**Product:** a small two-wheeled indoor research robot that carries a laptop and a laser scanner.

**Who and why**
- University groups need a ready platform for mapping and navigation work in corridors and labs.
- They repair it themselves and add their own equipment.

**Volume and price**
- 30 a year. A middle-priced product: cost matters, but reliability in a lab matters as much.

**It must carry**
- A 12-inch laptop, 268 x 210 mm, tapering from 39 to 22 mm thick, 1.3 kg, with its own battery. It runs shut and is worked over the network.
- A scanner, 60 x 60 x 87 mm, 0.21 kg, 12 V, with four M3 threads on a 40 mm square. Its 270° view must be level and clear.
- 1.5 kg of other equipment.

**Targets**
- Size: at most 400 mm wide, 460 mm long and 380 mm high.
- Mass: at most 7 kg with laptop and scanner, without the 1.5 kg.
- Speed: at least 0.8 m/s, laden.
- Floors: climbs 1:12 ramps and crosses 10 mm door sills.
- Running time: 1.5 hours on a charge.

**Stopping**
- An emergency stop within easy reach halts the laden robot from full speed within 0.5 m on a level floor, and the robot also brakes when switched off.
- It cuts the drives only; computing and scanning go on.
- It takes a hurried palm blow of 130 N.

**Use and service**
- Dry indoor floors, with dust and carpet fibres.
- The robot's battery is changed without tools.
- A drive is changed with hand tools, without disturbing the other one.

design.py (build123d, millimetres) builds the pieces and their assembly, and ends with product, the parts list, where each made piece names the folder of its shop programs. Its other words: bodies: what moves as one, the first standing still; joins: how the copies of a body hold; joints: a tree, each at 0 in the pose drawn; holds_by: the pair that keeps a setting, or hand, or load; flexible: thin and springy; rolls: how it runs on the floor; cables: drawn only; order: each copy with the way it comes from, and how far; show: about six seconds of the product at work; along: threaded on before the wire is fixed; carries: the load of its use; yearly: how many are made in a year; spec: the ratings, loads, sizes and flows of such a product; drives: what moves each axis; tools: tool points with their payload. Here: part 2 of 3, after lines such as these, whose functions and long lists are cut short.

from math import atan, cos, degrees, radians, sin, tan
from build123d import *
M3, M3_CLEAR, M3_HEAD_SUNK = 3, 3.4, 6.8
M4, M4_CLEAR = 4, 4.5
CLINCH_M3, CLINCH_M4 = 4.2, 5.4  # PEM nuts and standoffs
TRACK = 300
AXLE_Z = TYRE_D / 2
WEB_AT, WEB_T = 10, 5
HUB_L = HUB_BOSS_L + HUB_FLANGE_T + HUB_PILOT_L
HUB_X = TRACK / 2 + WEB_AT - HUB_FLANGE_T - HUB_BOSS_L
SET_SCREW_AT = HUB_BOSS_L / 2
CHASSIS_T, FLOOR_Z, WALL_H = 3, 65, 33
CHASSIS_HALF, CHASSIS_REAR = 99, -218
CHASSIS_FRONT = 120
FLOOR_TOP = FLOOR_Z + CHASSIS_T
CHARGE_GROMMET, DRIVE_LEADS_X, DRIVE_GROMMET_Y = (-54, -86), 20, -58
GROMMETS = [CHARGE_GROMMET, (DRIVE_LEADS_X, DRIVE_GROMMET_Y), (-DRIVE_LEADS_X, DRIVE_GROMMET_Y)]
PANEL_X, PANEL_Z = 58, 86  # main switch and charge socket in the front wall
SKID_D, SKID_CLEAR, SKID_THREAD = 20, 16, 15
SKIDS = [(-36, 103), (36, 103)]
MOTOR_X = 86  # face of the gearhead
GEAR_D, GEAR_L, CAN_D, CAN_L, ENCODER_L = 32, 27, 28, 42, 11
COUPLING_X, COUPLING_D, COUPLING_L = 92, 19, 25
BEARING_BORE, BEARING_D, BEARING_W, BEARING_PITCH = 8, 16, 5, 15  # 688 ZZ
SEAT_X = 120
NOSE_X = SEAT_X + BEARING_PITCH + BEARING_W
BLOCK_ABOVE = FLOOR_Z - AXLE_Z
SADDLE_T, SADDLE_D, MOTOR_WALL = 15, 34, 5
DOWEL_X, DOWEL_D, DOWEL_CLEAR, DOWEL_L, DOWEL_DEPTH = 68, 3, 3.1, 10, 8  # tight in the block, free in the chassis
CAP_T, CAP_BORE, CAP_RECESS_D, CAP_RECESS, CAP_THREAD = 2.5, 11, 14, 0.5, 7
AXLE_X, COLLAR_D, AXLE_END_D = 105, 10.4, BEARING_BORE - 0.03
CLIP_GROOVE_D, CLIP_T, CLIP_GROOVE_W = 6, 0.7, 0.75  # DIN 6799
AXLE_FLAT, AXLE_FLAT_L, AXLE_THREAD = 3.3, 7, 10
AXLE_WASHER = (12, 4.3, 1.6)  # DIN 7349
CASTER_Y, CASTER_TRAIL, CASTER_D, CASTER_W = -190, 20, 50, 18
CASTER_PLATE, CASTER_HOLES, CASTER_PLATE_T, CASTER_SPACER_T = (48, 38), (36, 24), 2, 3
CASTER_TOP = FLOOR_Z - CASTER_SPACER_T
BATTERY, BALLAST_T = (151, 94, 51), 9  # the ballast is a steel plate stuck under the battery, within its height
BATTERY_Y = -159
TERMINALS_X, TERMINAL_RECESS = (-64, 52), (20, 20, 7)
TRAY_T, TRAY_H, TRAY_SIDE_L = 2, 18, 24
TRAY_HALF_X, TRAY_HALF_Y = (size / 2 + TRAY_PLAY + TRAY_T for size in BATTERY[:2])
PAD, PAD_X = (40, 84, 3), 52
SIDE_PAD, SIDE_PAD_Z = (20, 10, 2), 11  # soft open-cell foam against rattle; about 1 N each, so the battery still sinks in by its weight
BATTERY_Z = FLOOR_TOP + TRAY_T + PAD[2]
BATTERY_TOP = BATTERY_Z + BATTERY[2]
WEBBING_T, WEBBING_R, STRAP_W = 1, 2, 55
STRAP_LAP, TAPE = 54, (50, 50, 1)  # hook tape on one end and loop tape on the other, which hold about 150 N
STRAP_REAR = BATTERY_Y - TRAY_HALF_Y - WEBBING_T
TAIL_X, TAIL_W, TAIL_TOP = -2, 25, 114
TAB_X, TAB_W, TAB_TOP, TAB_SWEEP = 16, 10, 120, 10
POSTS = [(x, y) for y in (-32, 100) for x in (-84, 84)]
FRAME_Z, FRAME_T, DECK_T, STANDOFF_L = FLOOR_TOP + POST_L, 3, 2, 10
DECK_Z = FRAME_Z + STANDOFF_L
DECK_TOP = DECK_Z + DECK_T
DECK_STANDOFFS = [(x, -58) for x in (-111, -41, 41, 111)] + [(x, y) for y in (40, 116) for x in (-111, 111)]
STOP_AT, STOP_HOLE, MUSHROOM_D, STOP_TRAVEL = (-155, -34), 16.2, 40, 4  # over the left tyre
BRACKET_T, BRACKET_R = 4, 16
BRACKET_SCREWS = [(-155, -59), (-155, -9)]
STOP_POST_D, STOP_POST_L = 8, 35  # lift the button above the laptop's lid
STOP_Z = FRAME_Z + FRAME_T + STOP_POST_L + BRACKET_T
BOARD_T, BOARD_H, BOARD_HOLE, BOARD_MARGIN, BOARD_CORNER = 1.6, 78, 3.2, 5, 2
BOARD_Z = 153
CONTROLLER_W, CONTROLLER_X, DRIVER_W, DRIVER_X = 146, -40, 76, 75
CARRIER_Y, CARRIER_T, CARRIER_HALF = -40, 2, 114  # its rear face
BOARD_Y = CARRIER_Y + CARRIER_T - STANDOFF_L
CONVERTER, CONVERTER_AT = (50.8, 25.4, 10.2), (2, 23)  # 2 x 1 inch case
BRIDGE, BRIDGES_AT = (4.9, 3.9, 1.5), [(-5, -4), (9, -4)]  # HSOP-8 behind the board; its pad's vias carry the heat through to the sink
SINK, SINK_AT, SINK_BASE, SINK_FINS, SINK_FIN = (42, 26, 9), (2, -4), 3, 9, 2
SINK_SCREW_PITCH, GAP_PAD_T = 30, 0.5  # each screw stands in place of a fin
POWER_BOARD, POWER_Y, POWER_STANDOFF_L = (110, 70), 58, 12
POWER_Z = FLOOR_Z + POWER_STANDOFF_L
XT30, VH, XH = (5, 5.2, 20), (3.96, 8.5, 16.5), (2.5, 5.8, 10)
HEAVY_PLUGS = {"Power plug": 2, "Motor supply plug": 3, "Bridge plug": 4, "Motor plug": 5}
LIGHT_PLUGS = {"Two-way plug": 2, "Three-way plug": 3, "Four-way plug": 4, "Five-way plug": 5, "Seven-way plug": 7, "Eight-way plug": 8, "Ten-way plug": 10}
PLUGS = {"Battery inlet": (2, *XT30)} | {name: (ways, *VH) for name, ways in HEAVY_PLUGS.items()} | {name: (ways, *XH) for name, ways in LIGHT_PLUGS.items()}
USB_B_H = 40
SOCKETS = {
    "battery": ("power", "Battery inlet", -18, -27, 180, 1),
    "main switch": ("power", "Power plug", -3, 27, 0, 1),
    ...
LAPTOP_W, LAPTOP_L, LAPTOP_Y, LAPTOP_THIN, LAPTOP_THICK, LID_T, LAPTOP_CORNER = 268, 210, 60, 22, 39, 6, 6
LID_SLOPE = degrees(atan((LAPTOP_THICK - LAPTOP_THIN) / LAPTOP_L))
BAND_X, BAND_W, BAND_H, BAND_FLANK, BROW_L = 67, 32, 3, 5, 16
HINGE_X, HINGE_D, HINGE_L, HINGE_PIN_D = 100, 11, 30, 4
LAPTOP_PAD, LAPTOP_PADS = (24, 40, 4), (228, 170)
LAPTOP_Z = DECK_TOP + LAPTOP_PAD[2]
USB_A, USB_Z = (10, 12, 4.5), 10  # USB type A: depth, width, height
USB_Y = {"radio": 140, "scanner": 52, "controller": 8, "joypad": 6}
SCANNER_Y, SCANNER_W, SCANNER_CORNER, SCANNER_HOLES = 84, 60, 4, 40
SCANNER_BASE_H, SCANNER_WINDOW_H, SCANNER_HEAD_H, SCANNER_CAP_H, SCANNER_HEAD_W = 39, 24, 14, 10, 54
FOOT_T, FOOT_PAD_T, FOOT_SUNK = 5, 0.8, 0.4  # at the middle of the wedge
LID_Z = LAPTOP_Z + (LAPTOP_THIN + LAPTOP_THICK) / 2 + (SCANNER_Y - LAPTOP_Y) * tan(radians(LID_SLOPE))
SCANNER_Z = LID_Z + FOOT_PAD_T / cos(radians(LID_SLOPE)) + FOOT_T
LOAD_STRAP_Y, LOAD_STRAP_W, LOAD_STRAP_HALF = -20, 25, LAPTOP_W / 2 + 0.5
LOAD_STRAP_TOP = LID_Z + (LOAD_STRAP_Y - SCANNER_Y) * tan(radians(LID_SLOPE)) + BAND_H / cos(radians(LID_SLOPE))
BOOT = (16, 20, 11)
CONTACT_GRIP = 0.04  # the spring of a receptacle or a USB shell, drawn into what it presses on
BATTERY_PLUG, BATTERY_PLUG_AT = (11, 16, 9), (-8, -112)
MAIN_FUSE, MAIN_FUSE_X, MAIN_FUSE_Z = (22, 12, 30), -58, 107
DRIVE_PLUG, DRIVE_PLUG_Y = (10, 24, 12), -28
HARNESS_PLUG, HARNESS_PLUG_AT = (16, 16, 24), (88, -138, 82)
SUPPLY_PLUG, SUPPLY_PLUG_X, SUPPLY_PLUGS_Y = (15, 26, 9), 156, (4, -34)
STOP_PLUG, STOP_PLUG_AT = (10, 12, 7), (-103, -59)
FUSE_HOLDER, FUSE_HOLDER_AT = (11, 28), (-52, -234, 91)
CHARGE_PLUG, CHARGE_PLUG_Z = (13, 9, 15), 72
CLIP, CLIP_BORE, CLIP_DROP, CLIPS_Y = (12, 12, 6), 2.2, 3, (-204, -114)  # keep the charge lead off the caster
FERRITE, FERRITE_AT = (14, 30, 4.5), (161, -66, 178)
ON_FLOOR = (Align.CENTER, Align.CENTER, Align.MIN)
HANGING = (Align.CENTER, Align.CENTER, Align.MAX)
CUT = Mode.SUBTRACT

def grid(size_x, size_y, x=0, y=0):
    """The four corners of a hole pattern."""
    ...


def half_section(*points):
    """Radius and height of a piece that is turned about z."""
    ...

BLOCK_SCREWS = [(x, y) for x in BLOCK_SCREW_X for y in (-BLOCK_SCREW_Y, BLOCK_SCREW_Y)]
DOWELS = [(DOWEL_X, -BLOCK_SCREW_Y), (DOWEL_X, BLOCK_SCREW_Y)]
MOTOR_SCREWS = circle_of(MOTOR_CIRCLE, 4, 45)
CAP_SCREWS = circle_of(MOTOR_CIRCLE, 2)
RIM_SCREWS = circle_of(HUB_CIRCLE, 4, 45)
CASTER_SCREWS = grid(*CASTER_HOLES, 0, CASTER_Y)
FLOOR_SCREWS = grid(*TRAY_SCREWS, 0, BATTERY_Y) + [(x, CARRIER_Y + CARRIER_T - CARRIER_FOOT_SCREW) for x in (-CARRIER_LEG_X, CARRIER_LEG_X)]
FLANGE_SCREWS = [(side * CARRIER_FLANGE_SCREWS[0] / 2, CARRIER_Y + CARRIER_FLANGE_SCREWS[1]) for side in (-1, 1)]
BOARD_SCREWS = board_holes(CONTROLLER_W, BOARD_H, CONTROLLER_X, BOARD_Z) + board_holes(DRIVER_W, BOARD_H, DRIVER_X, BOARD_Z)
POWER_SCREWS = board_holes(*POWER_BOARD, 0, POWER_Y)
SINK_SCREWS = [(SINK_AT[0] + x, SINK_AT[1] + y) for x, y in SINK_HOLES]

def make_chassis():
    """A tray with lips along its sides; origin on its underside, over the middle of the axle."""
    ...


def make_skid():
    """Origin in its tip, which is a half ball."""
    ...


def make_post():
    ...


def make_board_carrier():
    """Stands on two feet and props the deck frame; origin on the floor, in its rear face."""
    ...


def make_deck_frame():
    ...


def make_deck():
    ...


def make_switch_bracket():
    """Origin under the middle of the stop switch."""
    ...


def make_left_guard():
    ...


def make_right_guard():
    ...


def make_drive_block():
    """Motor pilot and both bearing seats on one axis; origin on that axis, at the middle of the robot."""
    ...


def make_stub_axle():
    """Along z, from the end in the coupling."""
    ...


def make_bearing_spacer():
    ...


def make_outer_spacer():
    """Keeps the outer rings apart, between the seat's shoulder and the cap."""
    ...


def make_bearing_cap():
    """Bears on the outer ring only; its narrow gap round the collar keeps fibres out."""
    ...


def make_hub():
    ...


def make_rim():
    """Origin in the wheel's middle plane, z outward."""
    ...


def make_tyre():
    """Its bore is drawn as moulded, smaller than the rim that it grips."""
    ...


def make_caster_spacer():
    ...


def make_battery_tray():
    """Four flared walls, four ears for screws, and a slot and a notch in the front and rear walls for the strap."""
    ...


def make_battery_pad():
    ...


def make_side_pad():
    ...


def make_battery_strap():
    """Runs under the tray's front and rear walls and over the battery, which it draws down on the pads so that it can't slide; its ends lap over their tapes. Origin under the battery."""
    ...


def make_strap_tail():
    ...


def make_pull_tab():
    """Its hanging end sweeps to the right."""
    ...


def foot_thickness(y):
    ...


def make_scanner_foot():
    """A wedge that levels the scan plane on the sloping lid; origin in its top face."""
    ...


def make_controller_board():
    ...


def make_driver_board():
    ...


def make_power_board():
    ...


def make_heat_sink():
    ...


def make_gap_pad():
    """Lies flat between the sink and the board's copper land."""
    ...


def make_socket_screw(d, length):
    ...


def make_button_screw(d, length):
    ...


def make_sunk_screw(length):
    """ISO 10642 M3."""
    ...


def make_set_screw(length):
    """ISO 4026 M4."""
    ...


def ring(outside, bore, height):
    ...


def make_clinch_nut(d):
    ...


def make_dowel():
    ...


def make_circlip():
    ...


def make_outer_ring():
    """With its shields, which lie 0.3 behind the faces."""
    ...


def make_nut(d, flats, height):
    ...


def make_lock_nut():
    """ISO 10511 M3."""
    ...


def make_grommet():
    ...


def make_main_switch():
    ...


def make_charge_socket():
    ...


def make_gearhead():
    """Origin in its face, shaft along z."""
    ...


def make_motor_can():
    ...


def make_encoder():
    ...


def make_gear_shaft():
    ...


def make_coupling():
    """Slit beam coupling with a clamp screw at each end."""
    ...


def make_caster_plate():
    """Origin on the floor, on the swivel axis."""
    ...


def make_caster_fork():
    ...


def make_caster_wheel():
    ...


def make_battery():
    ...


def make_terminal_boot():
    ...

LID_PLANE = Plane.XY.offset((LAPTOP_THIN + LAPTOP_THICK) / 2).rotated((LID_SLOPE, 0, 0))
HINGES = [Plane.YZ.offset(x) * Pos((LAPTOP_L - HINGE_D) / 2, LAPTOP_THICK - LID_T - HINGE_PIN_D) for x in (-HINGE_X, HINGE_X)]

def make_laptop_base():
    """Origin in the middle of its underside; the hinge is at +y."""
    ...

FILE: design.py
def make_laptop_lid():
    with BuildPart() as lid:
        with BuildSketch():
            RectangleRounded(LAPTOP_W, LAPTOP_L, LAPTOP_CORNER)
        extrude(amount=LAPTOP_THICK + 1)
        split(bisect_by=LID_PLANE.offset(-LID_T), keep=Keep.TOP)
        split(bisect_by=LID_PLANE, keep=Keep.BOTTOM)
        fillet(lid.faces().sort_by(Axis.Z)[-1].edges(), 2.5)
        # Two raised bands stiffen the lid, and a brow joins them along its thin edge
        ribs = [(x, 0, BAND_W, LAPTOP_L - 5) for x in (-BAND_X, BAND_X)] + [(0, (BROW_L + 5 - LAPTOP_L) / 2 + 0.2, 2 * BAND_X, BROW_L)]
        for x, y, width, length in ribs:
            with BuildSketch(LID_PLANE):
                with Locations((x, y)):
                    RectangleRounded(width, length, 4)
            with BuildSketch(LID_PLANE.offset(BAND_H)):
                with Locations((x, y)):
                    RectangleRounded(width - 2 * BAND_FLANK, length - BAND_FLANK, 3)
            loft()
        with Locations(*HINGES):
            Cylinder(HINGE_D / 2, HINGE_L)
            Cylinder((HINGE_PIN_D + 0.1) / 2, HINGE_L, mode=CUT)
    return lid.part


def make_pad(width, length, thickness):
    with BuildPart() as pad:
        with BuildSketch():
            RectangleRounded(width, length, 3)
        extrude(amount=thickness)
    return pad.part


def make_load_strap():
    """Drawn closed, as it lies on the bare lid; origin in the deck's underside."""
    half, top = LOAD_STRAP_W / 2, LOAD_STRAP_TOP - DECK_Z
    rise = half * tan(radians(LID_SLOPE))
    with BuildPart() as strap:
        for t, mode in ((WEBBING_T, Mode.ADD), (0, CUT)):
            with BuildSketch(Plane.YZ):
                Polygon((-half, -t), (half, -t), (half, top + rise + t), (-half, top - rise + t), align=None)
            extrude(amount=LOAD_STRAP_HALF + t, both=True, mode=mode)
    return strap.part


def make_usb_plug(size, shift=(0, 0)):
    """Type A nose along -x from the origin, body toward +x."""
    with BuildPart() as plug:
        with Locations((0, *shift)):
            Box(*size, align=(Align.MIN, Align.CENTER, Align.CENTER))
        fillet(plug.edges().group_by(Axis.X)[-1], 2)
        Box(USB_A[0] - 1, USB_A[1], USB_A[2] + CONTACT_GRIP, align=(Align.MAX, Align.CENTER, Align.CENTER))
    return plug.part


def make_scanner_base():
    """Origin in its underside. A hollow shaft rises from its floor and carries the optics' disc."""
    with BuildPart() as base:
        with BuildSketch():
            RectangleRounded(SCANNER_W, SCANNER_W, SCANNER_CORNER)
        extrude(amount=SCANNER_BASE_H)
        chamfer(base.edges().group_by(Axis.Z)[-1], 2.5)
        revolve(half_section((6, 9), (23, 9), (23, SCANNER_BASE_H), (0, SCANNER_BASE_H), (0, 32), (15, 32), (15, 29), (6, 29)), Axis.Z, mode=CUT)
        with Locations((0, 0, 32)):
            Hole(2.5, 26)
        with Locations(Plane.XY.reverse()):
            with GridLocations(SCANNER_HOLES, SCANNER_HOLES, 2, 2):
                Hole(M3 / 2, 7.5)
        with BuildSketch(Plane.XZ.offset(SCANNER_W / 2)):  # seat of the rating plate
            with Locations((4, 23)):
                RectangleRounded(36, 17, 1.5)
        extrude(amount=-0.5, mode=CUT)
        with Locations(Plane(origin=(-16, -SCANNER_W / 2, 5), z_dir=(0, -1, 0)), Plane(origin=(SCANNER_W / 2, -23, 5), z_dir=(1, 0, 0))):  # cable sleeves
            Cone(3.5, 2.5, 4, align=ON_FLOOR)
    return base.part


def make_scanner_window():
    """A cone that the beam passes, with the blind sector's pillar at the back."""
    with BuildPart() as window:
        Cone(24.5, 26, SCANNER_WINDOW_H, align=ON_FLOOR)
        with BuildSketch():
            with Locations((0, -SCANNER_HEAD_W / 2)):
                RectangleRounded(30, 10, 2, align=(Align.CENTER, Align.MIN))
        extrude(amount=SCANNER_WINDOW_H)
        Cone(23, 24.5, SCANNER_WINDOW_H, align=ON_FLOOR, mode=CUT)
    return window.part


def make_scanner_head():
    with BuildPart() as head:
        with BuildSketch():
            RectangleRounded(SCANNER_HEAD_W, SCANNER_HEAD_W, 15)
        extrude(amount=SCANNER_HEAD_H)
        chamfer(head.edges().group_by(Axis.Z)[0], 1)
        Hole(24)
    return head.part


def make_scanner_cap():
    with BuildPart() as cap:
        with BuildSketch():
            RectangleRounded(SCANNER_HEAD_W, SCANNER_HEAD_W, 12)
        extrude(amount=SCANNER_CAP_H)
        fillet(cap.edges().group_by(Axis.Z)[-1], 4)
        Cylinder(23, SCANNER_CAP_H - 4, align=ON_FLOOR, mode=CUT)
        with BuildSketch(Plane.XY.offset(SCANNER_CAP_H)):  # panel with the two lamps
            RectangleRounded(42, 42, 7)
            with GridLocations(14, 0, 2, 1):
                Circle(2, mode=CUT)
        extrude(amount=-0.8, mode=CUT)
    return cap.part


def make_scanner_stator():
    with BuildPart() as stator:
        with BuildSketch(Plane.XY.offset(9)):
            Circle(23)
            Circle(20, mode=CUT)
            with PolarLocations(17.5, 9):
                Rectangle(7, 6)
        extrude(amount=11)
    return stator.part


def make_scanner_rotor():
    """Magnet sleeve on the bearings, drum round the optics, and the mirror at 45 degrees."""
    with BuildPart() as rotor:
        revolve(half_section((6.03, 9.1), (13.3, 9.1), (13.3, 23), (20, 23), (20, 76), (18.5, 76), (18.5, 25), (9, 25), (9, 28.9), (6.03, 28.9)), Axis.Z)
        with Locations(Location((0, 0, 56), (45, 0, 0))):
            Box(36, 52, 1.5)
        with BuildSketch():
            Circle(40)
            Circle(20, mode=CUT)
        extrude(amount=80, mode=CUT)
        with Locations(Plane(origin=(0, 0, 52), z_dir=(0, 1, 0)).offset(12)):
            Cylinder(9, 10, align=ON_FLOOR, mode=CUT)
    return rotor.part


def make_scanner_optics():
    with BuildPart() as optics:  # receiver under its lens, and the laser beside it
        Cylinder(9, 6, align=ON_FLOOR)
        fillet(optics.edges().sort_by(Axis.Z)[-1], 4)
        with Locations((0, 10.5)):
            Cylinder(3, 8, align=ON_FLOOR)
    return optics.part


def make_stop_switch():
    """Origin in the panel's top face; M16 x 1 barrel."""
    with BuildPart() as switch:
        revolve(half_section((0, -18), (7, -18), (7, -12), (8, -12), (8, 0), (12, 0), (12, 2), (10, 2), (10, 17), (0, 17)), Axis.Z)
        with Locations((-4, 0, -18), (4, 0, -18)):
            Box(0.8, 2.8, 4, align=HANGING)
    return switch.part


def make_stop_button():
    r, skirt, top = MUSHROOM_D / 2, 2 + STOP_TRAVEL, 29
    with BuildPart() as button:
        with BuildSketch(Plane.XZ):
            with BuildLine():
                Polyline((0, top), (0, 17 + STOP_TRAVEL), (10.05, 17 + STOP_TRAVEL), (10.05, skirt), (13, skirt), (14, 14), (r - 1, 17), (r, 18), (r, 22))
                Spline((r, 22), (r - 4, 26), (0, top), tangents=((0, 1), (-1, 0)))
            make_face()
        revolve(axis=Axis.Z)
    return button.part


def make_plug(name):
    """A keyed header with its plug in; origin on the board, in the middle of its pins."""
    ways, pitch, depth, height = PLUGS[name]
    length = (ways - 1) * pitch + 4.8
    with BuildPart() as plug:
        Box(length, depth, 0.7 * height, align=ON_FLOOR)
        Box(length - 1.6, depth - 1.6, height, align=ON_FLOOR)
        with Locations((0, depth / 2 - 0.6)):  # key
            Box(2, 1.2, 0.9 * height, align=ON_FLOOR)
        with Locations((0, 0, height)):
            with GridLocations(pitch, 0, ways, 1):
                Box(0.7 * pitch, 0.7 * pitch, 0.6, align=HANGING, mode=CUT)
    return plug.part


def make_usb_b_plug():
    with BuildPart() as plug:
        Box(12, 11, 16, align=ON_FLOOR)
        with BuildSketch(Plane.XY.offset(16)):
            RectangleRounded(13, 12, 2)
        extrude(amount=16)
        Cylinder(3.5, USB_B_H, align=ON_FLOOR)
    return plug.part


def make_case(size, radius=1):
    """The outside of a potted module or a chip."""
    with BuildPart() as case:
        Box(*size, align=ON_FLOOR)
        fillet(case.edges().filter_by(Axis.Z), radius)
    return case.part


def make_fuse_holder():
    """An in-line holder for a mini blade fuse, with the seam of its cap."""
    width, depth, height = MAIN_FUSE
    with BuildPart() as holder:
        Box(*MAIN_FUSE, align=ON_FLOOR)
        fillet(holder.edges().filter_by(Axis.Y), 2)
        with BuildSketch(Plane.XY.offset(0.75 * height)):
            Rectangle(width + 1, depth + 1)
            Rectangle(width - 1.2, depth - 1.2, mode=CUT)
        extrude(amount=0.8, mode=CUT)
    return holder.part


def make_line_plug(size):
    """A latched plug and socket in a lead, parted across their longest side."""
    axis = size.index(max(size))
    with BuildPart() as pair:
        Box(*size, align=ON_FLOOR)
        fillet(pair.edges().filter_by((Axis.X, Axis.Y, Axis.Z)[axis]), 1)
        with Locations((0, 0, size[2] / 2)):
            Box(*[0.8 if k == axis else s + 1 for k, s in enumerate(size)], mode=CUT)
            Box(*[0.8 if k == axis else s - 1.6 for k, s in enumerate(size)])
    return pair.part


def make_cable_clip():
    """Hangs from its adhesive base; the lead runs along y."""
    with BuildPart() as clip:
        Box(*CLIP[:2], 1, align=HANGING)
        Box(CLIP[0] / 2, CLIP[1] / 2, CLIP[2], align=HANGING)
        with BuildSketch(Plane.XZ):
            with Locations((0, -CLIP_DROP)):
                Circle(CLIP_BORE / 2)
                Rectangle(CLIP[0], CLIP_BORE / 2, align=(Align.MIN, Align.CENTER))
        extrude(amount=CLIP[1], both=True, mode=CUT)
    return clip.part


def make_barrel(d, length, bore=0):
    """A fuse holder or a ferrite on a lead."""
    with BuildPart() as barrel:
        Cylinder(d / 2, length, align=ON_FLOOR)
        fillet(barrel.edges().filter_by(GeomType.CIRCLE), 2.5)
        revolve(half_section((d / 2 - 0.6, 0.55 * length), (d, 0.55 * length), (d, 0.6 * length), (d / 2 - 0.6, 0.6 * length)), Axis.Z, mode=CUT)
        if bore:
            Hole(bore / 2)
    return barrel.part


# ---------------------------------------------------------------- places

SIDES = [Pos(0, 0, AXLE_Z), Pos(0, 0, AXLE_Z) * Rot(0, 0, 180)]  # right, left
UPRIGHT, FLIP, FORWARD = Rot(90, 0, 0), Rot(180, 0, 0), Rot(-90, 0, 0)
BOARDS = {"controller": Pos(CONTROLLER_X, BOARD_Y, BOARD_Z) * UPRIGHT, "driver": Pos(DRIVER_X, BOARD_Y, BOARD_Z) * UPRIGHT, "power": Pos(0, POWER_Y, POWER_Z)}
LAPTOP = Pos(0, LAPTOP_Y, LAPTOP_Z)
SCANNER = Pos(0, SCANNER_Y, SCANNER_Z)
BOOTS = [(x, BATTERY_Y + BATTERY[1] / 2 - TERMINAL_RECESS[1] / 2, BATTERY_TOP - TERMINAL_RECESS[2]) for x in TERMINALS_X]
SIDE_PADS = [Pos(0, BATTERY_Y, FLOOR_TOP + SIDE_PAD_Z) * Rot(0, 0, turn) * Pos(along, wall - TRAY_T) * UPRIGHT
             for turns, wall, places in (((0, 180), TRAY_HALF_Y, (-PAD_X, PAD_X)), ((90, 270), TRAY_HALF_X, (0,))) for turn in turns for along in places]
STRAP_TOP = BATTERY_TOP + WEBBING_T
MAIN_FUSE_Y = BOOTS[0][1] + (BOOT[1] + MAIN_FUSE[1]) / 2


def on_axles(x, points=((0, 0),), turn=0):
    """Places on the right and the left axle, z outward."""
    return [side * Plane.YZ.offset(x).location * Pos(u, v) * Rot(0, 0, turn) for side in SIDES for u, v in points]


def socket_place(name):
    board, _, x, y, angle, side = SOCKETS[name]
    return BOARDS[board] * Pos(x, y, BOARD_T if side > 0 else 0) * Rot(0, 0, angle) * (Pos() if side > 0 else FLIP)


def sockets_of(piece):
    return [name for name, socket in SOCKETS.items() if socket[1] == piece]


def usb_place(name):
    return Pos(0, USB_Y[name], LAPTOP_Z + USB_Z) * Rot(0, 0, 180 * (name == "joypad")) * Pos(LAPTOP_W / 2, 0, 0)


if __name__ == "__main__":
    block, axle, spacer, cap, hub, rim, tyre = make_drive_block(), make_stub_axle(), make_bearing_spacer(), make_bearing_cap(), make_hub(), make_rim(), make_tyre()
    gearhead, can, encoder, gear_shaft, coupling = make_gearhead(), make_motor_can(), make_encoder(), make_gear_shaft(), make_coupling()
    inner_ring, outer_ring, outer_spacer, circlip, dowel = ring(10.6, BEARING_BORE, BEARING_W), make_outer_ring(), make_outer_spacer(), make_circlip(), make_dowel()
    m3x8, m3x10, m4x8, m4x10, m4x12 = (make_button_screw(*size) for size in ((3, 8), (3, 10), (4, 8), (4, 10), (4, 12)))
    motor_screw, block_screw, set_screw, washer = make_socket_screw(3, 10), make_socket_screw(4, 12), make_set_screw(6), ring(*AXLE_WASHER)
    short_sunk, long_sunk, clinch_m3, clinch_m4 = make_sunk_screw(8), make_sunk_screw(12), make_clinch_nut(3), make_clinch_nut(4)
    standoff, floor_standoff = ring(CLINCH_M3, M3, STANDOFF_L), ring(CLINCH_M3, M3, POWER_STANDOFF_L)
    post, pad, grommet, boot, laptop_pad = make_post(), make_battery_pad(), make_grommet(), make_terminal_boot(), make_pad(*LAPTOP_PAD)
    bridge, supply_plug, plugs = make_case(BRIDGE, 0.2), make_line_plug(SUPPLY_PLUG), {name: make_plug(name) for name in PLUGS}
    cable_clip, drive_plug, tape, side_pad = make_cable_clip(), make_line_plug(DRIVE_PLUG), make_pad(*TAPE), make_side_pad()
    skid, m6x16, m3x12, lock_nut = make_skid(), make_button_screw(6, 16), make_button_screw(3, 12), make_lock_nut()
    stop_post = ring(STOP_POST_D, M4, STOP_POST_L)
    bearings = [place for pair in zip(on_axles(SEAT_X), on_axles(SEAT_X + BEARING_PITCH)) for place in pair]
    foot_screws = [SCANNER * Pos(x, y, FOOT_SUNK + 0.04 - foot_thickness(y)) * FLIP for x, y in grid(SCANNER_HOLES, SCANNER_HOLES)]
    assembly = Compound(children=[
        Pos(0, 0, FLOOR_Z) * make_chassis(),  # Chassis-1
        *[Pos(x, y, FLOOR_TOP) * clinch_m4 for x, y in CASTER_SCREWS],  # Caster nut
        *[Pos(x, y, FLOOR_Z) * FLIP * clinch_m4 for x, y in FLOOR_SCREWS],  # Floor nut
        *[Pos(x, y, FLOOR_Z) * floor_standoff for x, y in POWER_SCREWS],  # Floor standoff
        *[Pos(x, y, FLOOR_Z) * grommet for x, y in GROMMETS],  # Grommet
        *[Pos(CHARGE_GROMMET[0], y, FLOOR_Z) * cable_clip for y in CLIPS_Y],  # Cable clip
        *[Pos(x, y, SKID_CLEAR) * skid for x, y in SKIDS],  # Skid
        *[Pos(x, y, FLOOR_TOP) * m6x16 for x, y in SKIDS],  # Skid screw
        *[Pos(side * DRIVE_LEADS_X, DRIVE_PLUG_Y, FLOOR_TOP) * drive_plug for side in (1, -1)],  # Drive plug
        Pos(-CHASSIS_HALF, CHASSIS_REAR, FLOOR_Z) * make_left_guard(),  # Left guard-1
        Pos(CHASSIS_HALF, CHASSIS_REAR, FLOOR_Z) * make_right_guard(),  # Right guard-1
        *[side * block for side in SIDES],  # Drive block
        *[side * Pos(x, y, BLOCK_ABOVE + CHASSIS_T - DOWEL_L) * dowel for side in SIDES for x, y in DOWELS],  # Dowel
        *[side * Pos(x, y, BLOCK_ABOVE + CHASSIS_T) * block_screw for side in SIDES for x, y in BLOCK_SCREWS],  # Block screw
        *[place * gearhead for place in on_axles(MOTOR_X)],  # Gearhead
        *[place * can for place in on_axles(MOTOR_X)],  # Motor
        *[place * encoder for place in on_axles(MOTOR_X)],  # Encoder
        *[place * gear_shaft for place in on_axles(MOTOR_X)],  # Gear shaft
        *[place * motor_screw for place in on_axles(MOTOR_X + MOTOR_WALL, MOTOR_SCREWS)],  # Motor screw
        *[place * coupling for place in on_axles(COUPLING_X)],  # Coupling
        *[place * axle for place in on_axles(AXLE_X, turn=90)],  # Stub axle
        *[place * inner_ring for place in bearings],  # Bearing inner ring
        *[place * outer_ring for place in bearings],  # Bearing outer ring
        *[place * spacer for place in on_axles(SEAT_X + BEARING_W)],  # Bearing spacer
        *[place * outer_spacer for place in on_axles(SEAT_X + BEARING_W)],  # Outer spacer
        *[place * circlip for place in on_axles(SEAT_X - CLIP_T, turn=-90)],  # Circlip
        *[place * cap for place in on_axles(NOSE_X)],  # Bearing cap
        *[place * m3x8 for place in on_axles(NOSE_X + CAP_T, CAP_SCREWS)],  # Cap screw
        *[place * hub for place in on_axles(HUB_X, turn=90)],  # Hub
        *[side * Pos(HUB_X + SET_SCREW_AT, 0, AXLE_FLAT + 6) * set_screw for side in SIDES],  # Set screw
        *[place * washer for place in on_axles(HUB_X + HUB_L)],  # Axle washer
        *[place * m4x10 for place in on_axles(HUB_X + HUB_L + AXLE_WASHER[2])],  # Axle screw
        *[place * rim for place in on_axles(TRACK / 2)],  # Rim
        *[place * tyre for place in on_axles(TRACK / 2)],  # Tyre
        *[place * m3x10 for place in on_axles(TRACK / 2 + WEB_AT + WEB_T, RIM_SCREWS)],  # Rim screw
        Pos(0, CASTER_Y, CASTER_TOP) * make_caster_spacer(),  # Caster spacer-1
        Pos(0, CASTER_Y, 0) * make_caster_plate(),  # Caster plate-1
        Pos(0, CASTER_Y, 0) * make_caster_fork(),  # Caster fork-1
        Pos(0, CASTER_Y - CASTER_TRAIL, CASTER_D / 2) * Rot(0, 90, 0) * make_caster_wheel(),  # Caster wheel-1
        *[Pos(x, y, CASTER_TOP - CASTER_PLATE_T) * FLIP * m4x10 for x, y in CASTER_SCREWS],  # Caster screw
        Pos(0, BATTERY_Y, FLOOR_TOP) * make_battery_tray(),  # Battery tray-1
        *[Pos(x, y, FLOOR_TOP + TRAY_T) * m4x8 for x, y in FLOOR_SCREWS[:4]],  # Tray screw
        *[Pos(x, BATTERY_Y, FLOOR_TOP + TRAY_T) * pad for x in (-PAD_X, PAD_X)],  # Battery pad
        *[place * side_pad for place in SIDE_PADS],  # Side pad
        Pos(0, BATTERY_Y, BATTERY_Z) * make_battery(),  # Battery-1
        Pos(0, BATTERY_Y, BATTERY_Z) * make_pad(*BATTERY[:2], BALLAST_T),  # Ballast-1
        Pos(0, BATTERY_Y, BATTERY_Z) * make_battery_strap(),  # Battery strap-1
        Pos(0, BATTERY_Y, STRAP_TOP) * tape,  # Loop tape-1
        Pos(0, BATTERY_Y, STRAP_TOP + TAPE[2]) * tape,  # Hook tape-1
        Pos(TAIL_X, STRAP_REAR, 0) * make_strap_tail(),  # Strap tail-1
        Pos(TAB_X, STRAP_REAR, 0) * make_pull_tab(),  # Pull tab-1
        *[Pos(*place) * boot for place in BOOTS],  # Terminal boot
        Pos(MAIN_FUSE_X, MAIN_FUSE_Y, MAIN_FUSE_Z) * make_fuse_holder(),  # Main fuse-1
        Pos(*BATTERY_PLUG_AT, STRAP_TOP) * make_line_plug(BATTERY_PLUG),  # Battery plug-1
        Pos(*FUSE_HOLDER_AT) * make_barrel(*FUSE_HOLDER),  # Charge fuse-1
        Pos(*FUSE_HOLDER_AT[:2], CHARGE_PLUG_Z) * make_line_plug(CHARGE_PLUG),  # Charge plug-1
        Pos(*HARNESS_PLUG_AT) * make_line_plug(HARNESS_PLUG),  # Harness plug-1
        Pos(PANEL_X, CHASSIS_FRONT, PANEL_Z) * FORWARD * make_main_switch(),  # Main switch-1
        Pos(-PANEL_X, CHASSIS_FRONT, PANEL_Z) * FORWARD * make_charge_socket(),  # Charge socket-1
        Pos(-PANEL_X, CHASSIS_FRONT - CHASSIS_T, PANEL_Z) * UPRIGHT * make_nut(8, 13, 4),  # Socket nut-1
        BOARDS["power"] * make_power_board(),  # Power board-1
        *[Pos(x, y, POWER_Z + BOARD_T) * m3x8 for x, y in POWER_SCREWS],  # Power board screw
        *[Pos(x, y, FLOOR_TOP) * post for x, y in POSTS],  # Post
        *[Pos(x, y, FLOOR_Z) * FLIP * m4x12 for x, y in POSTS],  # Post screw
        Pos(0, CARRIER_Y, FLOOR_TOP) * make_board_carrier(),  # Board carrier-1
        *[Pos(x, y, FLOOR_TOP + CARRIER_T) * m4x8 for x, y in FLOOR_SCREWS[4:]],  # Carrier screw
        *[Pos(x, y, FRAME_Z - CARRIER_T) * FLIP * clinch_m3 for x, y in FLANGE_SCREWS],  # Carrier nut
        *[Pos(x, CARRIER_Y + CARRIER_T, z) * UPRIGHT * standoff for x, z in BOARD_SCREWS],  # Board standoff
        BOARDS["controller"] * make_controller_board(),  # Controller board-1
        BOARDS["driver"] * make_driver_board(),  # Driver board-1
        *[Pos(x, BOARD_Y - BOARD_T, z) * UPRIGHT * m3x8 for x, z in BOARD_SCREWS],  # Board screw
        BOARDS["driver"] * Pos(*CONVERTER_AT, BOARD_T) * make_case(CONVERTER),  # Converter-1
        *[BOARDS["driver"] * Pos(x, y) * FLIP * bridge for x, y in BRIDGES_AT],  # H-bridge
        BOARDS["driver"] * Pos(*SINK_AT, BOARD_T) * make_gap_pad(),  # Gap pad-1
        BOARDS["driver"] * Pos(*SINK_AT, BOARD_T + GAP_PAD_T) * make_heat_sink(),  # Heat sink-1
        *[BOARDS["driver"] * Pos(x, y, BOARD_T + GAP_PAD_T + SINK_BASE) * m3x12 for x, y in SINK_SCREWS],  # Sink screw
        *[BOARDS["driver"] * Pos(x, y) * FLIP * lock_nut for x, y in SINK_SCREWS],  # Sink nut
        *[socket_place(name) * plugs["Battery inlet"] for name in sockets_of("Battery inlet")],  # Battery inlet
        *[socket_place(name) * plugs["Power plug"] for name in sockets_of("Power plug")],  # Power plug
        *[socket_place(name) * plugs["Motor supply plug"] for name in sockets_of("Motor supply plug")],  # Motor supply plug
        *[socket_place(name) * plugs["Bridge plug"] for name in sockets_of("Bridge plug")],  # Bridge plug
        *[socket_place(name) * plugs["Motor plug"] for name in sockets_of("Motor plug")],  # Motor plug
        *[socket_place(name) * plugs["Two-way plug"] for name in sockets_of("Two-way plug")],  # Two-way plug
        *[socket_place(name) * plugs["Three-way plug"] for name in sockets_of("Three-way plug")],  # Three-way plug
        *[socket_place(name) * plugs["Four-way plug"] for name in sockets_of("Four-way plug")],  # Four-way plug
        *[socket_place(name) * plugs["Five-way plug"] for name in sockets_of("Five-way plug")],  # Five-way plug
        *[socket_place(name) * plugs["Seven-way plug"] for name in sockets_of("Seven-way plug")],  # Seven-way plug
        *[socket_place(name) * plugs["Eight-way plug"] for name in sockets_of("Eight-way plug")],  # Eight-way plug
        *[socket_place(name) * plugs["Ten-way plug"] for name in sockets_of("Ten-way plug")],  # Ten-way plug
        socket_place("usb") * make_usb_b_plug(),  # USB-B plug-1
        Pos(0, 0, FRAME_Z) * make_deck_frame(),  # Deck frame-1
        *[Pos(x, y, FRAME_Z) * standoff for x, y in DECK_STANDOFFS],  # Deck standoff
        *[Pos(x, y, FRAME_Z + FRAME_T) * m4x12 for x, y in POSTS],  # Frame screw
        *[Pos(x, y, FRAME_Z + FRAME_T) * m3x8 for x, y in FLANGE_SCREWS],  # Flange screw
        Pos(*STOP_AT, STOP_Z - BRACKET_T) * make_switch_bracket(),  # Switch bracket-1
        *[Pos(x, y, FRAME_Z + FRAME_T) * stop_post for x, y in BRACKET_SCREWS],  # Stop post
        *[Pos(x, y, z) * turn * m4x12 for z, turn in ((STOP_Z, Pos()), (FRAME_Z, FLIP)) for x, y in BRACKET_SCREWS],  # Bracket screw
        Pos(*STOP_AT, STOP_Z) * make_stop_switch(),  # Stop switch-1
        Pos(*STOP_AT, STOP_Z) * make_stop_button(),  # Stop button-1
        Pos(*STOP_AT, STOP_Z - BRACKET_T) * FLIP * make_nut(16, 22, 6),  # Stop nut-1
        Pos(*STOP_PLUG_AT, FRAME_Z - STOP_PLUG[2]) * make_line_plug(STOP_PLUG),  # Stop plug-1
        Pos(0, 0, DECK_Z) * make_deck(),  # Deck-1
        *[Pos(x, y, DECK_TOP) * m3x8 for x, y in DECK_STANDOFFS],  # Deck screw
        *[Pos(x, y, DECK_TOP) * laptop_pad for x, y in grid(*LAPTOP_PADS, 0, LAPTOP_Y)],  # Laptop pad
        *[Pos(SUPPLY_PLUG_X, y, DECK_TOP) * supply_plug for y in SUPPLY_PLUGS_Y],  # Supply plug
        Pos(*FERRITE_AT) * make_barrel(*FERRITE),  # Ferrite-1
        LAPTOP * make_laptop_base(),  # Laptop base-1
        LAPTOP * make_laptop_lid(),  # Laptop lid-1
        Pos(0, LOAD_STRAP_Y, DECK_Z) * make_load_strap(),  # Load strap-1
        usb_place("radio") * make_usb_plug((12, 20, 10), (0, 2)),  # Radio adapter-1
        usb_place("scanner") * make_usb_plug((13, 22, 14), (0, 2)),  # Scanner plug-1
        usb_place("controller") * make_usb_plug((13, 24, 11), (-2, 1)),  # Controller plug-1
        usb_place("joypad") * make_usb_plug((10, 18, 9)),  # Joypad receiver-1
        Pos(0, SCANNER_Y, LID_Z) * Rot(LID_SLOPE, 0, 0) * make_pad(SCANNER_W - 4, SCANNER_W - 4, FOOT_PAD_T),  # Foot pad-1
        SCANNER * make_scanner_foot(),  # Scanner foot-1
        *[place * long_sunk for place in foot_screws[:2]],  # Long foot screw
        *[place * short_sunk for place in foot_screws[2:]],  # Short foot screw
        SCANNER * make_scanner_base(),  # Scanner base-1
        SCANNER * make_scanner_stator(),  # Scanner stator-1
        SCANNER * make_scanner_rotor(),  # Scanner rotor-1
        SCANNER * Pos(0, 0, 32) * make_scanner_optics(),  # Scanner optics-1
        SCANNER * Pos(0, 0, SCANNER_BASE_H) * make_scanner_window(),  # Scanner window-1
        SCANNER * Pos(0, 0, SCANNER_BASE_H + SCANNER_WINDOW_H) * make_scanner_head(),  # Scanner head-1
        SCANNER * Pos(0, 0, SCANNER_BASE_H + SCANNER_WINDOW_H + SCANNER_HEAD_H) * make_scanner_cap(),  # Scanner cap-1
    ])


# ---------------------------------------------------------------- product


def copies(name, *numbers):
    return [f"{name}-{k}" for k in numbers]


def every(name, count):
    return copies(name, *range(1, count + 1))


def joined(these, to, how):
    return [[copy, to, how] for copy in these]


def made(folder, material, finish):
    return {"folder": folder, "material": material, "finish": finish}


def bought(name, finish, grams, **more):
    return {"bought": name, "finish": finish, "grams": grams, **more}


def tapped(d, pitch, places, start, end, male=False):
    return [{"male": male, "d": d, "pitch": pitch, "from": [x, y, start], "to": [x, y, end]} for x, y in places]


def socket_copy(name):
    piece = SOCKETS[name][1]
    return f"{piece}-{sockets_of(piece).index(name) + 1}"


def board_copies(board):
    return [socket_copy(name) for name, socket in SOCKETS.items() if socket[0] == board]


def put(names, way=None, travel=30, **more):
    step = {"put": [names] if isinstance(names, str) else names, **more}
    return step | {"from": list(way), "travel": travel} if way else step


def from_socket(name, straight, across=0):
    """Where a lead leaves its plug."""
    piece = SOCKETS[name][1]
    top = PLUGS[piece][3] if piece in PLUGS else USB_B_H
    return [tuple((socket_place(name) * Pos(across, 0, top + z)).position) for z in (0, straight)]


def to_socket(name, straight, across=0):
    return from_socket(name, straight, across)[::-1]


def lead(d, finish, *corners):
    """A lead that sweeps round the corners of its way."""
    corners = [Vector(corner) for corner in corners]
    legs = list(zip(corners, corners[1:]))
    points = [corners[0], *((a + b) / 2 for a, b in legs[1:-1]), corners[-1]]
    ways = [(b - a).normalized() for a, b in (legs * 2 if len(legs) == 1 else legs)]
    return {"d": d, "finish": finish, "through": [["frame", [round(v, 2) for v in p], [round(v, 3) for v in way]] for p, way in zip(points, ways)]}


def encoder_wire(k):
    """One of the eight wires from the controller to the harness plug."""
    pin = k % 4
    start = from_socket("encoders", 7 + 1.5 * (7 - k), (3.5 - k) * XH[0])
    x, y, z = HARNESS_PLUG_AT
    end = (x + (3, -3)[k // 4], y + (pin - 1.5) * 3, z + HARNESS_PLUG[2])
    spread = (3.5 - k) * 1.6
    return lead(1.4, ("orange plastic", "yellow plastic", "#e08a60 plastic", "#d8b070 plastic")[pin], *start, (32 + spread, start[1][1] - 2, 130), (48 + spread, -88, 116 + spread),
                (85 + spread, -100 + spread, 120 + spread), (end[0], end[1], 121 + spread), end)


GEARMOTOR = "DC gear motor 32 mm, 12 V 15 W, planetary 25:1, with 100-line encoder"
CASTER = "swivel plate castor, 50 mm rubber wheel, 20 kg"
SCANNER_UNIT = "laser scanner Hokuyo UTM-30LX with its brushless mirror motor, 12 V 8 W"
LAPTOP_UNIT = "laptop 12 inch with its own battery"
STOP_UNIT = "emergency stop switch 16 mm, latching, normally closed, 30 V 3 A"
SHEET, BAR, STAINLESS = "aluminium 5052-H32", "aluminium 6061-T6", "stainless steel 303"
PLATE = BAR  # for flat pieces that need its strength
BLUE, PALE, WHITE, BLACK = "#1c62a8 anodised aluminium", "#c4c7bd anodised aluminium", "#e8e8e4 plastic", "#18181a plastic"
UP, DOWN, AHEAD, BEHIND, RIGHT, LEFT = (0, 0, 1), (0, 0, -1), (0, 1, 0), (0, -1, 0), (1, 0, 0), (-1, 0, 0)
SCANNER_PARTS = [f"Scanner {part}-1" for part in ("base", "stator", "rotor", "optics", "window", "head", "cap")]


def wheel_body(k):
    return [f"{name}-{k}" for name in ("Gear shaft", "Coupling", "Stub axle", "Bearing spacer", "Circlip", "Hub", "Set screw", "Axle washer", "Axle screw", "Rim", "Tyre")] \
        + copies("Bearing inner ring", 2 * k - 1, 2 * k) + copies("Rim screw", *range(4 * k - 3, 4 * k + 1))


def drive_joins(k):
    """The inner rings sit on a k5 journal; the outer rings slide into an H7 seat and are shut in by the cap."""
    block, axle, pair = f"Drive block-{k}", f"Stub axle-{k}", (2 * k - 1, 2 * k)
    return [*joined(copies("Dowel", *pair), block, "press"), *joined(copies("Bearing inner ring", *pair), axle, "press"),
            [f"Circlip-{k}", axle, "snap"], *joined([f"Gear shaft-{k}", axle], f"Coupling-{k}", "clamp"), [f"Tyre-{k}", f"Rim-{k}", "snap"]]


def drive_steps(k, outward, inward):
    pair, four = (2 * k - 1, 2 * k), range(4 * k - 3, 4 * k + 1)
    bearing = [[f"Bearing inner ring-{n}", f"Bearing outer ring-{n}"] for n in pair]
    return [{"group": f"axle {k}", "steps": [put(f"Stub axle-{k}"), put(bearing[1], inward, 40), put(f"Bearing spacer-{k}", inward, 40), put(f"Outer spacer-{k}", inward, 40),
                                             put(bearing[0], inward), put(f"Circlip-{k}", UP, 15)]},
            {"group": f"drive {k}", "steps": [
                put(f"Drive block-{k}"), put(copies("Dowel", *pair), UP, 15), put(f"Coupling-{k}", DOWN, 40),
                put([f"{name}-{k}" for name in ("Gearhead", "Motor", "Encoder", "Gear shaft")], inward, 60), put(copies("Motor screw", *four), outward, 65),
                put(f"@axle {k}", outward, 45), put(f"Bearing cap-{k}", outward), put(copies("Cap screw", *pair), outward),
                put(f"Hub-{k}", outward), put(f"Axle washer-{k}", outward), put(f"Axle screw-{k}", outward), put(f"Set screw-{k}", UP, 15)]},
            put(f"@drive {k}", DOWN), put(copies("Block screw", *four), UP),
            {"group": f"wheel {k}", "steps": [put(f"Rim-{k}"), put(f"Tyre-{k}", outward, 55)]}]


def board_steps(board, way, back, more=()):
    sides = [[socket_copy(name) for name, socket in SOCKETS.items() if socket[0] == board and socket[5] == side] for side in (1, -1)]
    steps = [put(f"{board.capitalize()} board-1"), *(put(names, direction, 20) for names, direction in zip(sides, (way, back)) if names), *more]
    return {"group": f"{board} board", "steps": steps}


PLUS_BOOT, MINUS_BOOT = (Vector(place) + Vector(0, 0, BOOT[2] - 2) for place in BOOTS)
BATTERY_PLUG_Z = STRAP_TOP + BATTERY_PLUG[2] / 2
FUSE_X, FUSE_Y, FUSE_Z = FUSE_HOLDER_AT
SUPPLY_Z = DECK_TOP + SUPPLY_PLUG[2] / 2
TAIL_LEADS_Y = -(CAN_D + 6) / 2
ENCODER_X, BRUSH_X = MOTOR_X - GEAR_L - CAN_L - ENCODER_L / 2, MOTOR_X - GEAR_L - CAN_L + 5
FUSE_IN, FUSE_OUT = (Vector(MAIN_FUSE_X + side * MAIN_FUSE[0] / 2, MAIN_FUSE_Y, PLUS_BOOT.Z) for side in (-1, 1))
PALE_WIRE = "#b8b8a8 plastic"

def drive_leads(side):
    """A drive's own two leads end in one plug, which passes its grommet and meets the harness above the floor."""
    x, z, turn = side * DRIVE_LEADS_X, FLOOR_TOP + DRIVE_PLUG[2] / 2, DRIVE_GROMMET_Y - 6
    rear, front = DRIVE_PLUG_Y - DRIVE_PLUG[1] / 2, DRIVE_PLUG_Y + DRIVE_PLUG[1] / 2
    harness_x, harness_y = HARNESS_PLUG_AT[0] + side * 3, HARNESS_PLUG_AT[1] + HARNESS_PLUG[1] / 2
    own = [lead(d, finish, (side * start, TAIL_LEADS_Y, AXLE_Z), (side * start, -32, AXLE_Z), (x + apart, turn, AXLE_Z), (x + apart, turn, z), (x + apart, rear, z))
           for d, finish, start, apart in ((3.5, "black rubber", BRUSH_X, side * 2), (3, "grey plastic", ENCODER_X, -side * 2))]
    return [*own, lead(3.5, "black rubber", (x, front, z - 2), (x, 8, z - 2), (x + 10 * (side < 0) + 8, 4, 112), *to_socket("motors", 17, side * 1.5 * VH[0])),
            lead(3, "grey plastic", (x, front, z + 3), (x, -3, z + 3), (x, -3, 98), (x + 4, -50, 98), (66 + side * 6, -92 + side * 3, 88), (harness_x, -110, 90), (harness_x, harness_y, 90))]


product = {
    "name": "Research mobile robot with laser scanner",
    "yearly": 30,
    "pieces": {
        "Chassis": made("chassis", SHEET, BLUE),
        "Skid": made("skid", "acetal (POM)", BLACK),
        "Post": made("post", BAR, BLUE),
        "Board carrier": made("board_carrier", SHEET, BLUE),
        "Deck frame": made("deck_frame", PLATE, PALE),
        "Deck": made("deck", SHEET, PALE),
        "Switch bracket": made("switch_bracket", PLATE, PALE),
        "Left guard": made("left_guard", "foam", WHITE),
        "Right guard": made("right_guard", "foam", WHITE),
        "Drive block": made("drive_block", BAR, "aluminium"),
        "Stub axle": made("stub_axle", STAINLESS, "stainless steel"),
        "Bearing spacer": made("bearing_spacer", STAINLESS, "stainless steel"),
        "Outer spacer": made("outer_spacer", STAINLESS, "stainless steel"),
        "Bearing cap": made("bearing_cap", BAR, "aluminium"),
        "Hub": made("hub", BAR, "aluminium"),
        "Rim": made("rim", "PA6", BLACK),
        "Tyre": made("tyre", "rubber NR", "black rubber"),
        "Caster spacer": made("caster_spacer", SHEET, "aluminium"),
        "Battery tray": made("battery_tray", SHEET, BLUE),
        "Battery pad": made("battery_pad", "foam", "black rubber"),
        "Side pad": made("side_pad", "foam", "black rubber"),
        "Battery strap": made("battery_strap", "fabric", "#4c5040 plastic") | {"flexible": True},
        "Strap tail": made("strap_tail", "fabric", "#238a3c plastic") | {"flexible": True},
        "Pull tab": made("pull_tab", "fabric", "#c8a020 plastic") | {"flexible": True},
        "Scanner foot": made("scanner_foot", BAR, "#18181a anodised aluminium"),
        "Heat sink": made("heat_sink", "aluminium 6063-T6", "#8a8c86 anodised aluminium"),
        "Gap pad": made("gap_pad", "silicone", "grey rubber"),  # a glass-reinforced thermal grade, 3 W/m K
        "Controller board": made("controller_board", "FR4", "#14452f plastic"),
        "Driver board": made("driver_board", "FR4", "#14452f plastic"),
        "Power board": made("power_board", "FR4", "#5a2e26 plastic"),
        "Gearhead": bought(GEARMOTOR, "blackened steel", 95, threads=tapped(M3, 0.5, MOTOR_SCREWS, 0, -7)),
        "Motor": bought(GEARMOTOR, "zinc steel", 110),
        "Encoder": bought(GEARMOTOR, BLACK, 10),
        "Gear shaft": bought(GEARMOTOR, "steel", 6),
        "Coupling": bought("clamp beam coupling 19 x 25, bores 6 and 8, 2 N m", "aluminium", 15),
        "Bearing inner ring": {"bought": "BEARING 688"},
        "Bearing outer ring": {"bought": "BEARING 688"},
        "Circlip": {"bought": "DIN6799 6"},
        "Dowel": {"bought": "ISO2338 3x10"},
        "Caster plate": bought(CASTER, "zinc steel", 45),
        "Caster fork": bought(CASTER, "zinc steel", 45),
        "Caster wheel": bought(CASTER, "#4a4c4e rubber", 35),
        "Battery": bought("protected lithium iron phosphate battery 12.8 V 5 Ah, 10 A, 151 x 94 x 42, with Faston 187 blades", "#16303c plastic", 700),
        "Ballast": bought("steel plate 151 x 94 x 9, cut to size and zinc plated, with adhesive sheet", "zinc steel", 1000),
        "Terminal boot": bought("insulated Faston 187 flag receptacle, 15 A", WHITE, 2),
        "Hook tape": bought("sew-on hook tape 50 x 50", BLACK, 1, material="fabric"),
        "Loop tape": bought("sew-on loop tape 50 x 50", BLACK, 1, material="fabric"),
        "Main fuse": bought("in-line holder with adhesive base and 7.5 A mini blade fuse", "#85888a plastic", 8),
        "Battery plug": bought("keyed two-pole battery plug and socket, 15 A", WHITE, 3),
        "Charge fuse": bought("in-line fuse holder with 3 A fuse 5 x 20", "#201418 plastic", 5),
        "Charge plug": bought("keyed in-line plug and socket, 5 A", "#cfc8b4 plastic", 2),
        "Harness plug": bought("keyed eight-way plug and socket with adhesive base", "#2f8a48 plastic", 6),
        "Drive plug": bought("keyed six-way plug and socket with adhesive base, 5 A", BLACK, 3),
        "Stop plug": bought("keyed two-way plug and socket with adhesive base, 3 A", BLACK, 1),
        "Supply plug": bought("keyed scanner supply plug and socket with adhesive base, 3 A", WHITE, 4),
        "Ferrite": bought("clip-on ferrite 14 x 30 on its lead", BLACK, 14),
        "Main switch": {"bought": "SWITCH rocker"},
        "Charge socket": {"bought": "JACK 5.5x2.1"},
        "Socket nut": {"bought": "ISO4035 M8x1"},
        "Grommet": bought("rubber grommet 18 x 22 for 3 mm sheet", "black rubber", 2, material="rubber"),
        "Cable clip": bought("self-adhesive nylon cable clip 12 x 12", WHITE, 0.5),
        "Converter": bought("DC-DC converter 9 to 36 V in, 12 V 20 W out, 2 x 1 inch", "#3a2c9a paint", 27),
        "H-bridge": bought("H-bridge chip DRV8870, 45 V 3.6 A", BLACK, 0.1),
        "Battery inlet": bought("XT30 upright header and plug, 15 A", "#c8a020 plastic", 2),
        **{name: bought(f"JST VH {ways}-way header and plug, 10 A", BLACK, ways) for name, ways in HEAVY_PLUGS.items()},
        **{name: bought(f"JST XH {ways}-way header and plug, 3 A", "#c8a888 plastic" if name == "Eight-way plug" else WHITE, round(0.2 * ways, 1)) for name, ways in LIGHT_PLUGS.items()},
        "USB-B plug": bought("USB type B upright socket and plug", BLACK, 9),
        "Stop switch": bought(STOP_UNIT, BLACK, 14, threads=tapped(16, 1, [(0, 0)], 0, -12, male=True)),
        "Stop button": bought(STOP_UNIT, "#c82028 plastic", 10),
        "Stop nut": bought("panel nut M16 x 1", BLACK, 2, threads=tapped(16, 1, [(0, 0)], 0, 6)),
        "Stop post": bought("aluminium standoff M4 x 35, 8 mm, threaded through", "aluminium", 4, threads=tapped(M4, 0.7, [(0, 0)], 0, STOP_POST_L)),
        "Laptop base": bought(LAPTOP_UNIT, "#a4a8a4 paint", 950),
        "Laptop lid": bought(LAPTOP_UNIT, "#b4bec2 paint", 350),
        "Laptop pad": bought("self-adhesive hook-and-loop pad pair 24 x 40", BLACK, 1.5),
        "Load strap": bought("back-to-back hook-and-loop strap 25 mm x 1 m", "#4c5040 plastic", 15, material="fabric", flexible=True),
        "Foot pad": bought("removable double-sided adhesive pad 56 x 56", BLACK, 2),
        "Radio adapter": bought("USB wireless network adapter", WHITE, 4),
        "Scanner plug": bought("angled USB type A plug of the scanner's lead", WHITE, 6),
        "Controller plug": bought("angled USB type A plug of the controller's lead", "#1c2238 plastic", 6),
        "Joypad receiver": bought("USB joypad receiver", BLACK, 3),
        "Scanner base": bought(SCANNER_UNIT, BLACK, 110, threads=tapped(M3, 0.5, grid(SCANNER_HOLES, SCANNER_HOLES), 0, 7.5)),
        "Scanner stator": bought(SCANNER_UNIT, "copper", 30),
        "Scanner rotor": bought(SCANNER_UNIT, "grey plastic", 28),
        "Scanner optics": bought(SCANNER_UNIT, "clear", 8),
        "Scanner window": bought(SCANNER_UNIT, "#1a1416 plastic", 10),
        "Scanner head": bought(SCANNER_UNIT, "#d06a18 plastic", 12),
        "Scanner cap": bought(SCANNER_UNIT, "#2c3432 plastic", 12),
        "Sink screw": {"bought": "ISO7380 M3x12", "finish": "zinc steel"},
        "Axle washer": bought("heavy washer DIN 7349 M4", "zinc steel", 1.2),
        **{name: {"bought": size} for size, names in {
            "ISO4762 M3x10": ["Motor screw"], "ISO4762 M4x12": ["Block screw"], "ISO4026 M4x6": ["Set screw"],
            "ISO7380 M3x8": ["Board screw", "Power board screw", "Cap screw", "Deck screw", "Flange screw"],
            "ISO7380 M3x10": ["Rim screw"], "ISO7380 M4x8": ["Tray screw", "Carrier screw"], "ISO7380 M4x10": ["Caster screw", "Axle screw"],
            "ISO7380 M4x12": ["Post screw", "Frame screw", "Bracket screw"], "ISO10642 M3x8": ["Short foot screw"], "ISO10642 M3x12": ["Long foot screw"],
            "ISO7380 M6x16": ["Skid screw"], "ISO10511 M3": ["Sink nut"],
            "CLINCH M3": ["Carrier nut"], "CLINCH M4": ["Caster nut", "Floor nut"],
            "STANDOFF M3x10": ["Board standoff", "Deck standoff"], "STANDOFF M3x12": ["Floor standoff"]}.items() for name in names},
    },
    "bodies": {"frame": ["Chassis-1"], "right wheel": wheel_body(1), "left wheel": wheel_body(2), "caster fork": ["Caster fork-1"], "caster wheel": ["Caster wheel-1"],
               "scanner rotor": ["Scanner rotor-1"], "stop button": ["Stop button-1"]},
    # Every screw of the drives, wheels and caster is set with medium threadlocker, for which no join stands
    "joins": [
        *joined(every("Caster nut", 4) + every("Floor nut", 6) + every("Floor standoff", 4), "Chassis-1", "press"),
        *joined(every("Grommet", 3) + ["Main switch-1"], "Chassis-1", "snap"),
        *joined(["Left guard-1", "Right guard-1", "Harness plug-1", *every("Drive plug", 2), *every("Cable clip", 2)], "Chassis-1", "glue"),
        *drive_joins(1), *drive_joins(2),
        *joined(every("Battery pad", 2) + every("Side pad", 6), "Battery tray-1", "glue"),
        ["Battery strap-1", "Battery tray-1", "tie"],  # it is wound through the tray's slots and closed by its hook and loop tapes
        *joined(["Hook tape-1", "Loop tape-1", "Strap tail-1", "Pull tab-1"], "Battery strap-1", "sew"),
        ["Ballast-1", "Battery-1", "glue"],  # it lifts out with the battery
        ["Main fuse-1", "Terminal boot-1", "glue"],  # it comes off the battery with the plus boot
        *joined(every("Terminal boot", 2), "Battery-1", "press"),  # spring receptacles that pull off by hand
        *joined(every("Carrier nut", 2) + every("Board standoff", 8), "Board carrier-1", "press"),
        *joined(board_copies("power"), "Power board-1", "solder"),
        *joined(board_copies("controller"), "Controller board-1", "solder"),
        *joined(board_copies("driver") + every("H-bridge", 2) + ["Converter-1"], "Driver board-1", "solder"),
        *joined(every("Deck standoff", 8), "Deck frame-1", "press"),
        ["Stop plug-1", "Deck frame-1", "glue"],
        *joined(every("Laptop pad", 4) + every("Supply plug", 2), "Deck-1", "glue"),
        *joined(every("Laptop pad", 4), "Laptop base-1", "glue"),  # each pad is a hook-and-loop pair that parts when the laptop is lifted
        *joined(["Radio adapter-1", "Scanner plug-1", "Controller plug-1", "Joypad receiver-1"], "Laptop base-1", "press"),  # USB plugs, held by their springs
        *joined(["Laptop lid-1", "Scanner foot-1"], "Foot pad-1", "glue"),
        ["Load strap-1", "Deck-1", "tie"],  # it is wound through the deck's slots and closes on itself
    ],
    # The laptop runs with its lid latched shut under the scanner, so its hinge is no joint
    "joints": [
        {"name": "right wheel", "type": "hinge", "on": "frame", "moves": "right wheel", "at": [TRACK / 2, 0, AXLE_Z], "axis": [-1, 0, 0]},
        {"name": "left wheel", "type": "hinge", "on": "frame", "moves": "left wheel", "at": [-TRACK / 2, 0, AXLE_Z], "axis": [-1, 0, 0]},
        {"name": "caster swivel", "type": "hinge", "on": "frame", "moves": "caster fork", "at": [0, CASTER_Y, CASTER_TOP - 5], "axis": [0, 0, 1]},
        {"name": "caster wheel", "type": "hinge", "on": "caster fork", "moves": "caster wheel", "at": [0, CASTER_Y - CASTER_TRAIL, CASTER_D / 2], "axis": [-1, 0, 0]},
        {"name": "scanner mirror", "type": "hinge", "on": "frame", "moves": "scanner rotor", "at": [0, SCANNER_Y, SCANNER_Z + 19], "axis": [0, 0, 1]},
        {"name": "stop", "type": "slide", "on": "frame", "moves": "stop button", "at": [*STOP_AT, STOP_Z + 12], "axis": [0, 0, -1], "range": [0, STOP_TRAVEL],
         "holds_by": ["Stop switch-1", "Stop button-1"]},
    ],
    # 26 mN m at the rated 1.6 A and 55 mN m at the bridge's limit of 3.3 A (for a second at a time), 25:1 at 80%; 5,500 rpm gives 1 m/s.
    # The bridges' duty sets the motors' voltage, so their current is metered in braking as in driving; the controller keeps to 1 m/s2.
    # Over 1.9 m/s2, or at a sill, the laden robot nods onto its skids, which bear 7 m/s2, and falls back on its caster. It leans on them while the battery is out.
    "drives": [
        {"joint": "right wheel", "by": ["Gearhead-1", "Gear shaft-1"], "rated": 0.5, "peak": 1.1, "speed": 1320},
        {"joint": "left wheel", "by": ["Gearhead-2", "Gear shaft-2"], "rated": 0.5, "peak": 1.1, "speed": 1320},
        {"joint": "scanner mirror", "by": ["Scanner stator-1", "Scanner rotor-1"], "rated": 0.005, "peak": 0.015, "speed": 14400},
    ],
    "rolls": {"along": [0, 1, 0], "wheels": [["right wheel", "Tyre-1"], ["left wheel", "Tyre-2"], ["caster wheel", "Caster wheel-1"]]},
    "tools": [{"on": "Laptop lid-1", "at": [0, 0, LID_Z - SCANNER_Y * tan(radians(LID_SLOPE))], "payload_kg": 1.5}],  # over the axle, behind the scanner
    "carries": [{"on": ["Laptop lid-1"], "newtons": 15}],
    # Battery rail, 12 V 7.5 A: plus terminal, main fuse beside it, keyed plug, power board and main switch. The charge lead leaves behind that fuse and has its own of 3 A.
    # Branches, each with a fuse on the power board: stop loop 1 A, logic 1 A, scanner's converter 2 A.
    # Motor rail, 12 V 6.6 A: supply relay and red lead to both H-bridges (1.6 A rated, 3.3 A peak each); four-core lead back to the motor relay; two-core lead and drive plug to each motor.
    # Stop: the button's normally closed contact feeds both relays' coils (black lead), and the controller's watchdog drops them too. One relay cuts the supply; the other takes
    #   the motors off the bridges and puts each on 15 ohm, which stops the laden robot from 1 m/s in 0.4 m, switched off as well. There is no holding brake: on 1:12 it creeps at 0.2 m/s.
    # Logic rail, 5 V 1 A: converter on the power board, seven-core lead to the controller, which makes 3.3 V and feeds the encoders through the harness plug and the drive plugs.
    # Bridge signals and motor currents: ten-core lead between controller and driver. Only the red lead's black core carries the motors' return.
    # Scanner rail, 12 V 1 A, isolated: converter on the driver board, through ferrite and supply plugs. Scanner and controller reach the laptop by USB.
    "cables": [
        lead(2, PALE_WIRE, PLUS_BOOT - Vector(BOOT[0] / 2, 0, 0), (-80, PLUS_BOOT.Y, PLUS_BOOT.Z), (-80, MAIN_FUSE_Y, PLUS_BOOT.Z), FUSE_IN),
        lead(2, PALE_WIRE, FUSE_OUT, (-34, MAIN_FUSE_Y, FUSE_OUT.Z), (-26, BATTERY_PLUG_AT[1], BATTERY_PLUG_Z), (BATTERY_PLUG_AT[0] - BATTERY_PLUG[0] / 2, BATTERY_PLUG_AT[1], BATTERY_PLUG_Z)),
        lead(2, PALE_WIRE, MINUS_BOOT - Vector(BOOT[0] / 2, 0, 0), (34, MINUS_BOOT.Y, BATTERY_TOP + 3.5), (16, BATTERY_PLUG_AT[1], BATTERY_PLUG_Z),
             (BATTERY_PLUG_AT[0] + BATTERY_PLUG[0] / 2, BATTERY_PLUG_AT[1], BATTERY_PLUG_Z)),
        lead(4.5, "#3a2626 rubber", (BATTERY_PLUG_AT[0], BATTERY_PLUG_AT[1] + BATTERY_PLUG[1] / 2, BATTERY_PLUG_Z), (-8, -86, BATTERY_PLUG_Z), (-6, -60, 82), (-6, -18, 82), (-12, -2, 122), *to_socket("battery", 23)),
        *[lead(2, "red plastic", *from_socket("main switch", 14 - side * 2, side * 2), (PANEL_X + side * 3.5, 76 + side * 3, 109 - side * 2), (PANEL_X + side * 3.5, 90, PANEL_Z), (PANEL_X + side * 3.5, CHASSIS_FRONT - 17, PANEL_Z)) for side in (-1, 1)],
        lead(3.5, "#a82830 plastic", *from_socket("motor supply in", 14), (124, -76, 114), (124, -22, 110), (70, 0, 130), (24, 18, 132), *to_socket("motor supply out", 36)),
        lead(4.5, "black rubber", *from_socket("bridges out", 18), (66, -84, 98), (54, -44, 104), (48, 0, 106), (40, 20, 124), *to_socket("bridges in", 28)),
        lead(3, "red plastic", *from_socket("converter supply out", 50), (100, 50, 156), (134, 20, 156), (128, -12, 153), *to_socket("converter supply in", 24)),
        lead(4, "grey plastic", *from_socket("link out", 50), *to_socket("link in", 50)),
        lead(4.5, "grey plastic", *from_socket("signals out", 30), *to_socket("signals in", 30)),
        *drive_leads(1), *drive_leads(-1),
